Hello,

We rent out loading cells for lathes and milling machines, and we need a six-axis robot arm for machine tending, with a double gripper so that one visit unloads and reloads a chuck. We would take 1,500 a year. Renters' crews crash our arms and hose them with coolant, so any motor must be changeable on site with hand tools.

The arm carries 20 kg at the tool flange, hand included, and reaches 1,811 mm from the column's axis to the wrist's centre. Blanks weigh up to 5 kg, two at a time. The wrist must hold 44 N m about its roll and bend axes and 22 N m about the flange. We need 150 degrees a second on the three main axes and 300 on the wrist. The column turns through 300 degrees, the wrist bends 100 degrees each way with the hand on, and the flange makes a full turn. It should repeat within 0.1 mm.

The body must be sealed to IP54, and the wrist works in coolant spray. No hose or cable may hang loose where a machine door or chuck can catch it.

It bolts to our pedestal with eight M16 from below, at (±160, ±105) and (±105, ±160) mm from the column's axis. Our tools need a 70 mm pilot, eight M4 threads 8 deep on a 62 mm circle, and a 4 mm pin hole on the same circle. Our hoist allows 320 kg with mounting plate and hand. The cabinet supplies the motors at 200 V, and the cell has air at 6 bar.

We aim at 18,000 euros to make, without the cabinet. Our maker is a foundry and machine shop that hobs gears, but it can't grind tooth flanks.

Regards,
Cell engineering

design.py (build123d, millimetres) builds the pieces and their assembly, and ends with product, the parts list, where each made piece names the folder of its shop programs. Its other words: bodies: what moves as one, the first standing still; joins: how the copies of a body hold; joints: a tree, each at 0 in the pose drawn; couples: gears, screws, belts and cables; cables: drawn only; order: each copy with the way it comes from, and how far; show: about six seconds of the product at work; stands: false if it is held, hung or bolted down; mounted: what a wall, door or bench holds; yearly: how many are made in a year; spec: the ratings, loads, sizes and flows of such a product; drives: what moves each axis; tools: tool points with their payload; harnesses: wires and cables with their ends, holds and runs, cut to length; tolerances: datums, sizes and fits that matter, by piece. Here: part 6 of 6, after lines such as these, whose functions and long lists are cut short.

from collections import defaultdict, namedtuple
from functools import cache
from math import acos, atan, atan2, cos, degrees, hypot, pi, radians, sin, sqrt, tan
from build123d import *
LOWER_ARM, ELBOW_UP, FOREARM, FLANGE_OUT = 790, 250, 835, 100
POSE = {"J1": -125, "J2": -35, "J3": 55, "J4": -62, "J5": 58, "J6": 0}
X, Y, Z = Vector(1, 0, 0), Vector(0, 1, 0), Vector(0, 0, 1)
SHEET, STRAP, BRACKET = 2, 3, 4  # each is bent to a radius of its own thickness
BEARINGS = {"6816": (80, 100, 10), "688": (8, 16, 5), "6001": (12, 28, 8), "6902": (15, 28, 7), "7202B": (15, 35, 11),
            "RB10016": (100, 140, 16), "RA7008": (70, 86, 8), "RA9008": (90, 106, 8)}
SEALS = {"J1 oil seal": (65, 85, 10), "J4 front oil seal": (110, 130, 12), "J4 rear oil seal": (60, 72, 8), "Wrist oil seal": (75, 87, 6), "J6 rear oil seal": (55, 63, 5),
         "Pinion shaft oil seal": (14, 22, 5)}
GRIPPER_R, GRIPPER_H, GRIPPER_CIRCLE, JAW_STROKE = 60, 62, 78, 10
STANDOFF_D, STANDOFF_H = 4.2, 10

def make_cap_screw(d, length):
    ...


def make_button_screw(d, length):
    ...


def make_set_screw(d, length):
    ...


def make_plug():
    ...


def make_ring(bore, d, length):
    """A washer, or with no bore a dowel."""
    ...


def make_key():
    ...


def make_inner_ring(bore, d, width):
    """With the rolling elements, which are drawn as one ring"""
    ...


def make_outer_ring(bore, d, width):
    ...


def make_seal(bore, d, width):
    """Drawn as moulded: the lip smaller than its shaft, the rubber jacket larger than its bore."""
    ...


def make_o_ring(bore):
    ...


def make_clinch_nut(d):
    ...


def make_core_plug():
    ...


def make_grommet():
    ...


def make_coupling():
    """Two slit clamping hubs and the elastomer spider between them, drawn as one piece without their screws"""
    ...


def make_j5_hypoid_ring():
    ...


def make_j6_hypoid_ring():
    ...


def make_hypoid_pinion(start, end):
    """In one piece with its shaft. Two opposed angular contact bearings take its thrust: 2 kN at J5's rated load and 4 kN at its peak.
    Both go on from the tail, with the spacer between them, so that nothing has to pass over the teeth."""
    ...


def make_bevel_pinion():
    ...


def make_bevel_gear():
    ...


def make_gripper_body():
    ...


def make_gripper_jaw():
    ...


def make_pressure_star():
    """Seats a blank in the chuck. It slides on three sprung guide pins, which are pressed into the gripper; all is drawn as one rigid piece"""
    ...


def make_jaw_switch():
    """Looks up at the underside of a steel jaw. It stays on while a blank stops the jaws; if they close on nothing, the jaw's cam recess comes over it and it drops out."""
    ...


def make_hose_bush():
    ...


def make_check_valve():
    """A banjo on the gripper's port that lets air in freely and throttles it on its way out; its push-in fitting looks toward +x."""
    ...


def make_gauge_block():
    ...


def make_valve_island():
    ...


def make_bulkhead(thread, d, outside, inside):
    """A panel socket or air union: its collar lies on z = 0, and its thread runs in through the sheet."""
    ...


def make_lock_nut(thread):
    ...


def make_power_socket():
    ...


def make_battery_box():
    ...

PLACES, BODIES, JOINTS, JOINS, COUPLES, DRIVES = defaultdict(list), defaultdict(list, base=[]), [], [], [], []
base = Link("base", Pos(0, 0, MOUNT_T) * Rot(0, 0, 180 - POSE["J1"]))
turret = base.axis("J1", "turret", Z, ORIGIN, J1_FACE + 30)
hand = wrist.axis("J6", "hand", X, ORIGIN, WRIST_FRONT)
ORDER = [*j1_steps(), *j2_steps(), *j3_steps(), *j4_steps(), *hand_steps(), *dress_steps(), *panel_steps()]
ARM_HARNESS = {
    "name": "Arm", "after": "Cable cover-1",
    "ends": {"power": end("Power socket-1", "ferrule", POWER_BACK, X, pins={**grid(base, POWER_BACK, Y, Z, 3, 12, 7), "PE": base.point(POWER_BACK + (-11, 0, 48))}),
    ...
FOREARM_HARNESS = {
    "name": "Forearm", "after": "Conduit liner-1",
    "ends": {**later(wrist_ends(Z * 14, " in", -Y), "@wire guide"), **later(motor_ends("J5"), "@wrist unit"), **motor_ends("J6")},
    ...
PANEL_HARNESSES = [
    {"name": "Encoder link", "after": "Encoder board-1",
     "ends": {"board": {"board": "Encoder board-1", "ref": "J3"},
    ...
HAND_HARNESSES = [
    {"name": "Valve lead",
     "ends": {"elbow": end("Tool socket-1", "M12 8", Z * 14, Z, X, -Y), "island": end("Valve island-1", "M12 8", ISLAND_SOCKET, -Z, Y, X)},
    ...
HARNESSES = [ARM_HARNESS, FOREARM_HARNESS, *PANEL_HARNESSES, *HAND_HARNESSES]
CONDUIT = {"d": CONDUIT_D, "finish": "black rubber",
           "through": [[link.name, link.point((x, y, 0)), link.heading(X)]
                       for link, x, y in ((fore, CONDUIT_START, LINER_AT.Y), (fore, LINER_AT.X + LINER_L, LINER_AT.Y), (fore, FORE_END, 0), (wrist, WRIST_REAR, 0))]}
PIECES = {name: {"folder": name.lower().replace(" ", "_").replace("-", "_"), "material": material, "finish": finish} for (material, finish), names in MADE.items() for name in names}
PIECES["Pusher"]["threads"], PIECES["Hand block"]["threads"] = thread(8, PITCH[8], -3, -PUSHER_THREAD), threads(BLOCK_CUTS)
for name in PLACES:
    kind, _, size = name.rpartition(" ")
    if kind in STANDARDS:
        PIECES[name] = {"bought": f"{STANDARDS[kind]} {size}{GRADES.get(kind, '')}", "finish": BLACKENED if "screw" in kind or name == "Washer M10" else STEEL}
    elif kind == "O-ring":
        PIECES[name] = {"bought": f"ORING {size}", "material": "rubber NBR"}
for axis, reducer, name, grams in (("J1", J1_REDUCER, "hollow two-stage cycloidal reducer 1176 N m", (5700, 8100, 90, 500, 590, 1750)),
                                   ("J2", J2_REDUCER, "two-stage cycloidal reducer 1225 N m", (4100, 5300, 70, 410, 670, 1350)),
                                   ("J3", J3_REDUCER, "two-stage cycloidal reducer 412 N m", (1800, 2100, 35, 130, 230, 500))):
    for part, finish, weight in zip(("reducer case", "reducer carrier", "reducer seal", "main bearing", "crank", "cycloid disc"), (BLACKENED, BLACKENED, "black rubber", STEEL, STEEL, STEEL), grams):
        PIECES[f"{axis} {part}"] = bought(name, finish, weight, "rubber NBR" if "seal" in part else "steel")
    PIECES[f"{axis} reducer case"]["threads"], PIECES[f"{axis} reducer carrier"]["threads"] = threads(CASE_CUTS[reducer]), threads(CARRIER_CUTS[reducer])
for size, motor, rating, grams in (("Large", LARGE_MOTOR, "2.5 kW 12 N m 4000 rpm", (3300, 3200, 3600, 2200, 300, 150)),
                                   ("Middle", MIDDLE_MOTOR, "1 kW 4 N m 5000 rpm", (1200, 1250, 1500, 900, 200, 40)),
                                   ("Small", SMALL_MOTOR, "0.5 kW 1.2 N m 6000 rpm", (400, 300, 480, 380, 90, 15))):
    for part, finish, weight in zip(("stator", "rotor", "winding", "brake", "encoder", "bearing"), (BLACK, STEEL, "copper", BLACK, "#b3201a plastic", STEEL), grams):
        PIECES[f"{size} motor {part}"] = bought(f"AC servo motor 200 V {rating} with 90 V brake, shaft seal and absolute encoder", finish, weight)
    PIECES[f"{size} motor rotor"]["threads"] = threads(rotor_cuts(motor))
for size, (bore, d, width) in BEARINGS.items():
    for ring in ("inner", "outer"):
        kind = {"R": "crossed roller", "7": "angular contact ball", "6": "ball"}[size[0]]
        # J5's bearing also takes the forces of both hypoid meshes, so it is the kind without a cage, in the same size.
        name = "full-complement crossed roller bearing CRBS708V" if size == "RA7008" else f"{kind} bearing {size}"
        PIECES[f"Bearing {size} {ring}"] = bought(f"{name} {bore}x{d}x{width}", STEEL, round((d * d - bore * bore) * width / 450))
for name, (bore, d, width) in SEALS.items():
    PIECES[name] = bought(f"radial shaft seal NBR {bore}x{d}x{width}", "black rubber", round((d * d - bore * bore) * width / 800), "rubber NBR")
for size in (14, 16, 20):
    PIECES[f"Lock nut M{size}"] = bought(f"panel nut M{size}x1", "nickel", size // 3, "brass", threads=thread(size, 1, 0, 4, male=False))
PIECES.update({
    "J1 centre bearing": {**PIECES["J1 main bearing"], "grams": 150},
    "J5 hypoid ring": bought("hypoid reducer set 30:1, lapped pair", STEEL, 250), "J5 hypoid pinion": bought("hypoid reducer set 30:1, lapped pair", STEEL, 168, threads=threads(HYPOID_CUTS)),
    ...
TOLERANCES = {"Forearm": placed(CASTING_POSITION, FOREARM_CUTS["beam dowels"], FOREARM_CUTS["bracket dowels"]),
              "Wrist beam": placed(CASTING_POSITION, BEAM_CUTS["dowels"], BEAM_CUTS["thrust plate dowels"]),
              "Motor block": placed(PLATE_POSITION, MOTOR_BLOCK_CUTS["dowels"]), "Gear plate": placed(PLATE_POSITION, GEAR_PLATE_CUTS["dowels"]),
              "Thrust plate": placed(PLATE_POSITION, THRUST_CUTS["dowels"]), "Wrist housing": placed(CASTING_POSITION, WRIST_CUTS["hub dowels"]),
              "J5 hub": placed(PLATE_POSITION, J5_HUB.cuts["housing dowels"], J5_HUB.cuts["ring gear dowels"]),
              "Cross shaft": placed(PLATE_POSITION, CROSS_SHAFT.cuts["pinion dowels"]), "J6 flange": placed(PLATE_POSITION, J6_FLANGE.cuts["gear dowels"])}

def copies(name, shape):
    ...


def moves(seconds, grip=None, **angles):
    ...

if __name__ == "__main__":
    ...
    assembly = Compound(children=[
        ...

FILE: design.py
        *copies("Bearing 7202B outer", make_outer_ring(*BEARINGS["7202B"])),  # Bearing 7202B outer
        *copies("Bearing 7202B inner", make_inner_ring(*BEARINGS["7202B"])),  # Bearing 7202B inner
        *copies("J1 oil seal", make_seal(*SEALS["J1 oil seal"])),  # J1 oil seal
        *copies("J4 front oil seal", make_seal(*SEALS["J4 front oil seal"])),  # J4 front oil seal
        *copies("Wrist oil seal", make_seal(*SEALS["Wrist oil seal"])),  # Wrist oil seal
        *copies("J6 rear oil seal", make_seal(*SEALS["J6 rear oil seal"])),  # J6 rear oil seal
        *copies("Pinion shaft oil seal", make_seal(*SEALS["Pinion shaft oil seal"])),  # Pinion shaft oil seal
        *copies("J4 rear oil seal", make_seal(*SEALS["J4 rear oil seal"])),  # J4 rear oil seal
        *copies("O-ring 26x2", make_o_ring(26)),  # O-ring 26x2
        *copies("O-ring 36x2", make_o_ring(36)),  # O-ring 36x2
        *copies("O-ring 62x2", make_o_ring(62)),  # O-ring 62x2
        *copies("O-ring 80x2", make_o_ring(80)),  # O-ring 80x2
        *copies("O-ring 86x2", make_o_ring(86)),  # O-ring 86x2
        *copies("O-ring 91x2", make_o_ring(91)),  # O-ring 91x2
        *copies("O-ring 95x2", make_o_ring(95)),  # O-ring 95x2
        *copies("O-ring 110x2", make_o_ring(110)),  # O-ring 110x2
        *copies("O-ring 130x2", make_o_ring(130)),  # O-ring 130x2
        *copies("O-ring 186x2", make_o_ring(186)),  # O-ring 186x2
        *copies("O-ring 240x2", make_o_ring(240)),  # O-ring 240x2
        *copies("Core plug", make_core_plug()),  # Core plug
        *copies("Bevel pinion", make_bevel_pinion()),  # Bevel pinion
        *copies("Bevel gear", make_bevel_gear()),  # Bevel gear
        *copies("J5 hypoid ring", make_j5_hypoid_ring()),  # J5 hypoid ring
        *copies("J6 hypoid ring", make_j6_hypoid_ring()),  # J6 hypoid ring
        *copies("Grommet", make_grommet()),  # Grommet
        *copies("Coupling", make_coupling()),  # Coupling
        *copies("Hose bush", make_hose_bush()),  # Hose bush
        *copies("Gripper body", make_gripper_body()),  # Gripper body
        *copies("Gripper jaw", make_gripper_jaw()),  # Gripper jaw
        *copies("Check valve", make_check_valve()),  # Check valve
        *copies("Jaw switch", make_jaw_switch()),  # Jaw switch
        *copies("Pressure star", make_pressure_star()),  # Pressure star
        *copies("Gauge block", make_gauge_block()),  # Gauge block
        *copies("Valve island", make_valve_island()),  # Valve island
        *copies("Power socket", make_power_socket()),  # Power socket
        *copies("Battery box", make_battery_box()),  # Battery box
        *copies("Toothed washer", make_ring(6.4, 11, 0.7)),  # Toothed washer
        *copies("Earth stud", make_cap_screw(6, 12)),  # Earth stud
        *copies("Washer M10", make_ring(10.5, 20, 2)),  # Washer M10
        *copies("Washer M16", make_ring(17, 30, 3)),  # Washer M16
        *copies("J1 centre bearing", make_ring(80.02, 100, 10)),  # J1 centre bearing
        *copies("Clinch nut M5", make_clinch_nut(5)),  # Clinch nut M5
        *copies("End washer 32", make_ring(6.6, 32, 3)),  # End washer 32
        *copies("Sealing plug", make_plug()),  # Sealing plug
        *copies("Parallel key", make_key()),  # Parallel key
        *copies("End washer 17", make_ring(6.4, 17, 3)),  # End washer 17
        *copies("End washer 18", make_ring(6.4, 18, 1.6)),  # End washer 18
        *copies("End washer 20", make_ring(5.5, 20, 3)),  # End washer 20
        *copies("J5 hypoid pinion", make_hypoid_pinion(793, 805)),  # J5 hypoid pinion
        *copies("J6 hypoid pinion", make_hypoid_pinion(808, 820)),  # J6 hypoid pinion
        *copies("Set screw M6x6", make_set_screw(6, 6)),  # Set screw M6x6
        *copies("Tool socket", make_bulkhead(16, 24, 14, 12)),  # Tool socket
        *copies("Wrist power socket", make_bulkhead(16, 24, 14, 12)),  # Wrist power socket
        *copies("Wrist encoder socket", make_bulkhead(16, 24, 14, 12)),  # Wrist encoder socket
        *copies("Air union", make_bulkhead(14, 19, 14, 16)),  # Air union
        *copies("Clinch nut M4", make_clinch_nut(4)),  # Clinch nut M4
        *copies("Standoff", make_ring(3, STANDOFF_D, STANDOFF_H + SHEET)),  # Standoff
        *copies("Signal socket", make_bulkhead(20, 28, 22, 12)),  # Signal socket
        *copies("Dowel 8x20", make_ring(0, 8, 20)),  # Dowel 8x20
        *copies("Dowel 6x28", make_ring(0, 6, 28)),  # Dowel 6x28
        *copies("Dowel 6x16", make_ring(0, 6, 16)),  # Dowel 6x16
        *copies("Dowel 5x12", make_ring(0, 5, 12)),  # Dowel 5x12
        *copies("Dowel 4x12", make_ring(0, 4, 12)),  # Dowel 4x12
        *copies("Dowel 4x10", make_ring(0, 4, 10)),  # Dowel 4x10
        *copies("Dowel 12x30", make_ring(0, 12, 30)),  # Dowel 12x30
        *copies("Dowel 4x8", make_ring(0, 4, 8)),  # Dowel 4x8
        *copies("Lock nut M16", make_lock_nut(16)),  # Lock nut M16
        *copies("Lock nut M14", make_lock_nut(14)),  # Lock nut M14
        *copies("Lock nut M20", make_lock_nut(20)),  # Lock nut M20
        *copies("Cap screw M3x8", make_cap_screw(3, 8)),  # Cap screw M3x8
        *copies("Cap screw M3x40", make_cap_screw(3, 40)),  # Cap screw M3x40
        *copies("Cap screw M4x8", make_cap_screw(4, 8)),  # Cap screw M4x8
        *copies("Cap screw M4x10", make_cap_screw(4, 10)),  # Cap screw M4x10
        *copies("Cap screw M4x12", make_cap_screw(4, 12)),  # Cap screw M4x12
        *copies("Cap screw M4x16", make_cap_screw(4, 16)),  # Cap screw M4x16
        *copies("Cap screw M4x20", make_cap_screw(4, 20)),  # Cap screw M4x20
        *copies("Cap screw M4x25", make_cap_screw(4, 25)),  # Cap screw M4x25
        *copies("Cap screw M4x45", make_cap_screw(4, 45)),  # Cap screw M4x45
        *copies("Cap screw M5x12", make_cap_screw(5, 12)),  # Cap screw M5x12
        *copies("Cap screw M5x16", make_cap_screw(5, 16)),  # Cap screw M5x16
        *copies("Cap screw M5x20", make_cap_screw(5, 20)),  # Cap screw M5x20
        *copies("Cap screw M5x50", make_cap_screw(5, 50)),  # Cap screw M5x50
        *copies("Cap screw M6x12", make_cap_screw(6, 12)),  # Cap screw M6x12
        *copies("Cap screw M6x16", make_cap_screw(6, 16)),  # Cap screw M6x16
        *copies("Cap screw M6x20", make_cap_screw(6, 20)),  # Cap screw M6x20
        *copies("Cap screw M6x25", make_cap_screw(6, 25)),  # Cap screw M6x25
        *copies("Cap screw M6x40", make_cap_screw(6, 40)),  # Cap screw M6x40
        *copies("Cap screw M6x45", make_cap_screw(6, 45)),  # Cap screw M6x45
        *copies("Cap screw M6x50", make_cap_screw(6, 50)),  # Cap screw M6x50
        *copies("Cap screw M6x55", make_cap_screw(6, 55)),  # Cap screw M6x55
        *copies("Cap screw M6x60", make_cap_screw(6, 60)),  # Cap screw M6x60
        *copies("Cap screw M8x16", make_cap_screw(8, 16)),  # Cap screw M8x16
        *copies("Cap screw M8x30", make_cap_screw(8, 30)),  # Cap screw M8x30
        *copies("Cap screw M8x40", make_cap_screw(8, 40)),  # Cap screw M8x40
        *copies("Cap screw M8x100", make_cap_screw(8, 100)),  # Cap screw M8x100
        *copies("Cap screw M10x30", make_cap_screw(10, 30)),  # Cap screw M10x30
        *copies("Cap screw M10x35", make_cap_screw(10, 35)),  # Cap screw M10x35
        *copies("Cap screw M10x40", make_cap_screw(10, 40)),  # Cap screw M10x40
        *copies("Cap screw M10x45", make_cap_screw(10, 45)),  # Cap screw M10x45
        *copies("Cap screw M10x75", make_cap_screw(10, 75)),  # Cap screw M10x75
        *copies("Cap screw M12x35", make_cap_screw(12, 35)),  # Cap screw M12x35
        *copies("Cap screw M12x45", make_cap_screw(12, 45)),  # Cap screw M12x45
        *copies("Cap screw M16x50", make_cap_screw(16, 50)),  # Cap screw M16x50
        *copies("Button screw M4x8", make_button_screw(4, 8)),  # Button screw M4x8
        *copies("Button screw M4x10", make_button_screw(4, 10)),  # Button screw M4x10
        *copies("Button screw M5x10", make_button_screw(5, 10)),  # Button screw M5x10
        *copies("Button screw M5x12", make_button_screw(5, 12)),  # Button screw M5x12
        *copies("Button screw M6x12", make_button_screw(6, 12)),  # Button screw M6x12
    ])

product = {
    "name": "Six-axis machine tending robot, 20 kg, hollow wrist",
    "yearly": 1500,
    "pieces": PIECES,
    "bodies": BODIES,
    "joins": JOINS,
    "joints": JOINTS,
    "couples": COUPLES,
    "drives": DRIVES,
    "harnesses": HARNESSES,
    "cables": [CONDUIT],
    "order": ORDER,
    "tolerances": TOLERANCES,
    "tools": [{"on": "J6 flange-1", "at": hand.point(X * FLANGE_OUT), "payload_kg": 20}],
    "show": [moves(1.3, J1=-125, J2=22, J3=22, J4=0, J5=-44, J6=180), moves(0.3, grip=JAW_STROKE), moves(0.8, J2=-25, J3=40, J5=-15),
             moves(1.5, J1=50, J4=90, J5=10, J6=0), moves(1, J2=25, J3=-15, J4=150, J5=30, J6=-100), moves(0.3, grip=0), moves(1.8, **POSE)],
    "stands": False,
    "mounted": ["Mounting plate-1"],
    # 250 kg of robot, with 26 kg of mounting plate and 8 kg of hand and valves.
    "spec": {"grams": 284000, "volts": 200, "watts": 1000, "ip": 54,
             "loads": [{"joint": axis, "newton_metres": moment} for axis, moment in (("J4", 44), ("J5", 44), ("J6", 22))]},
}
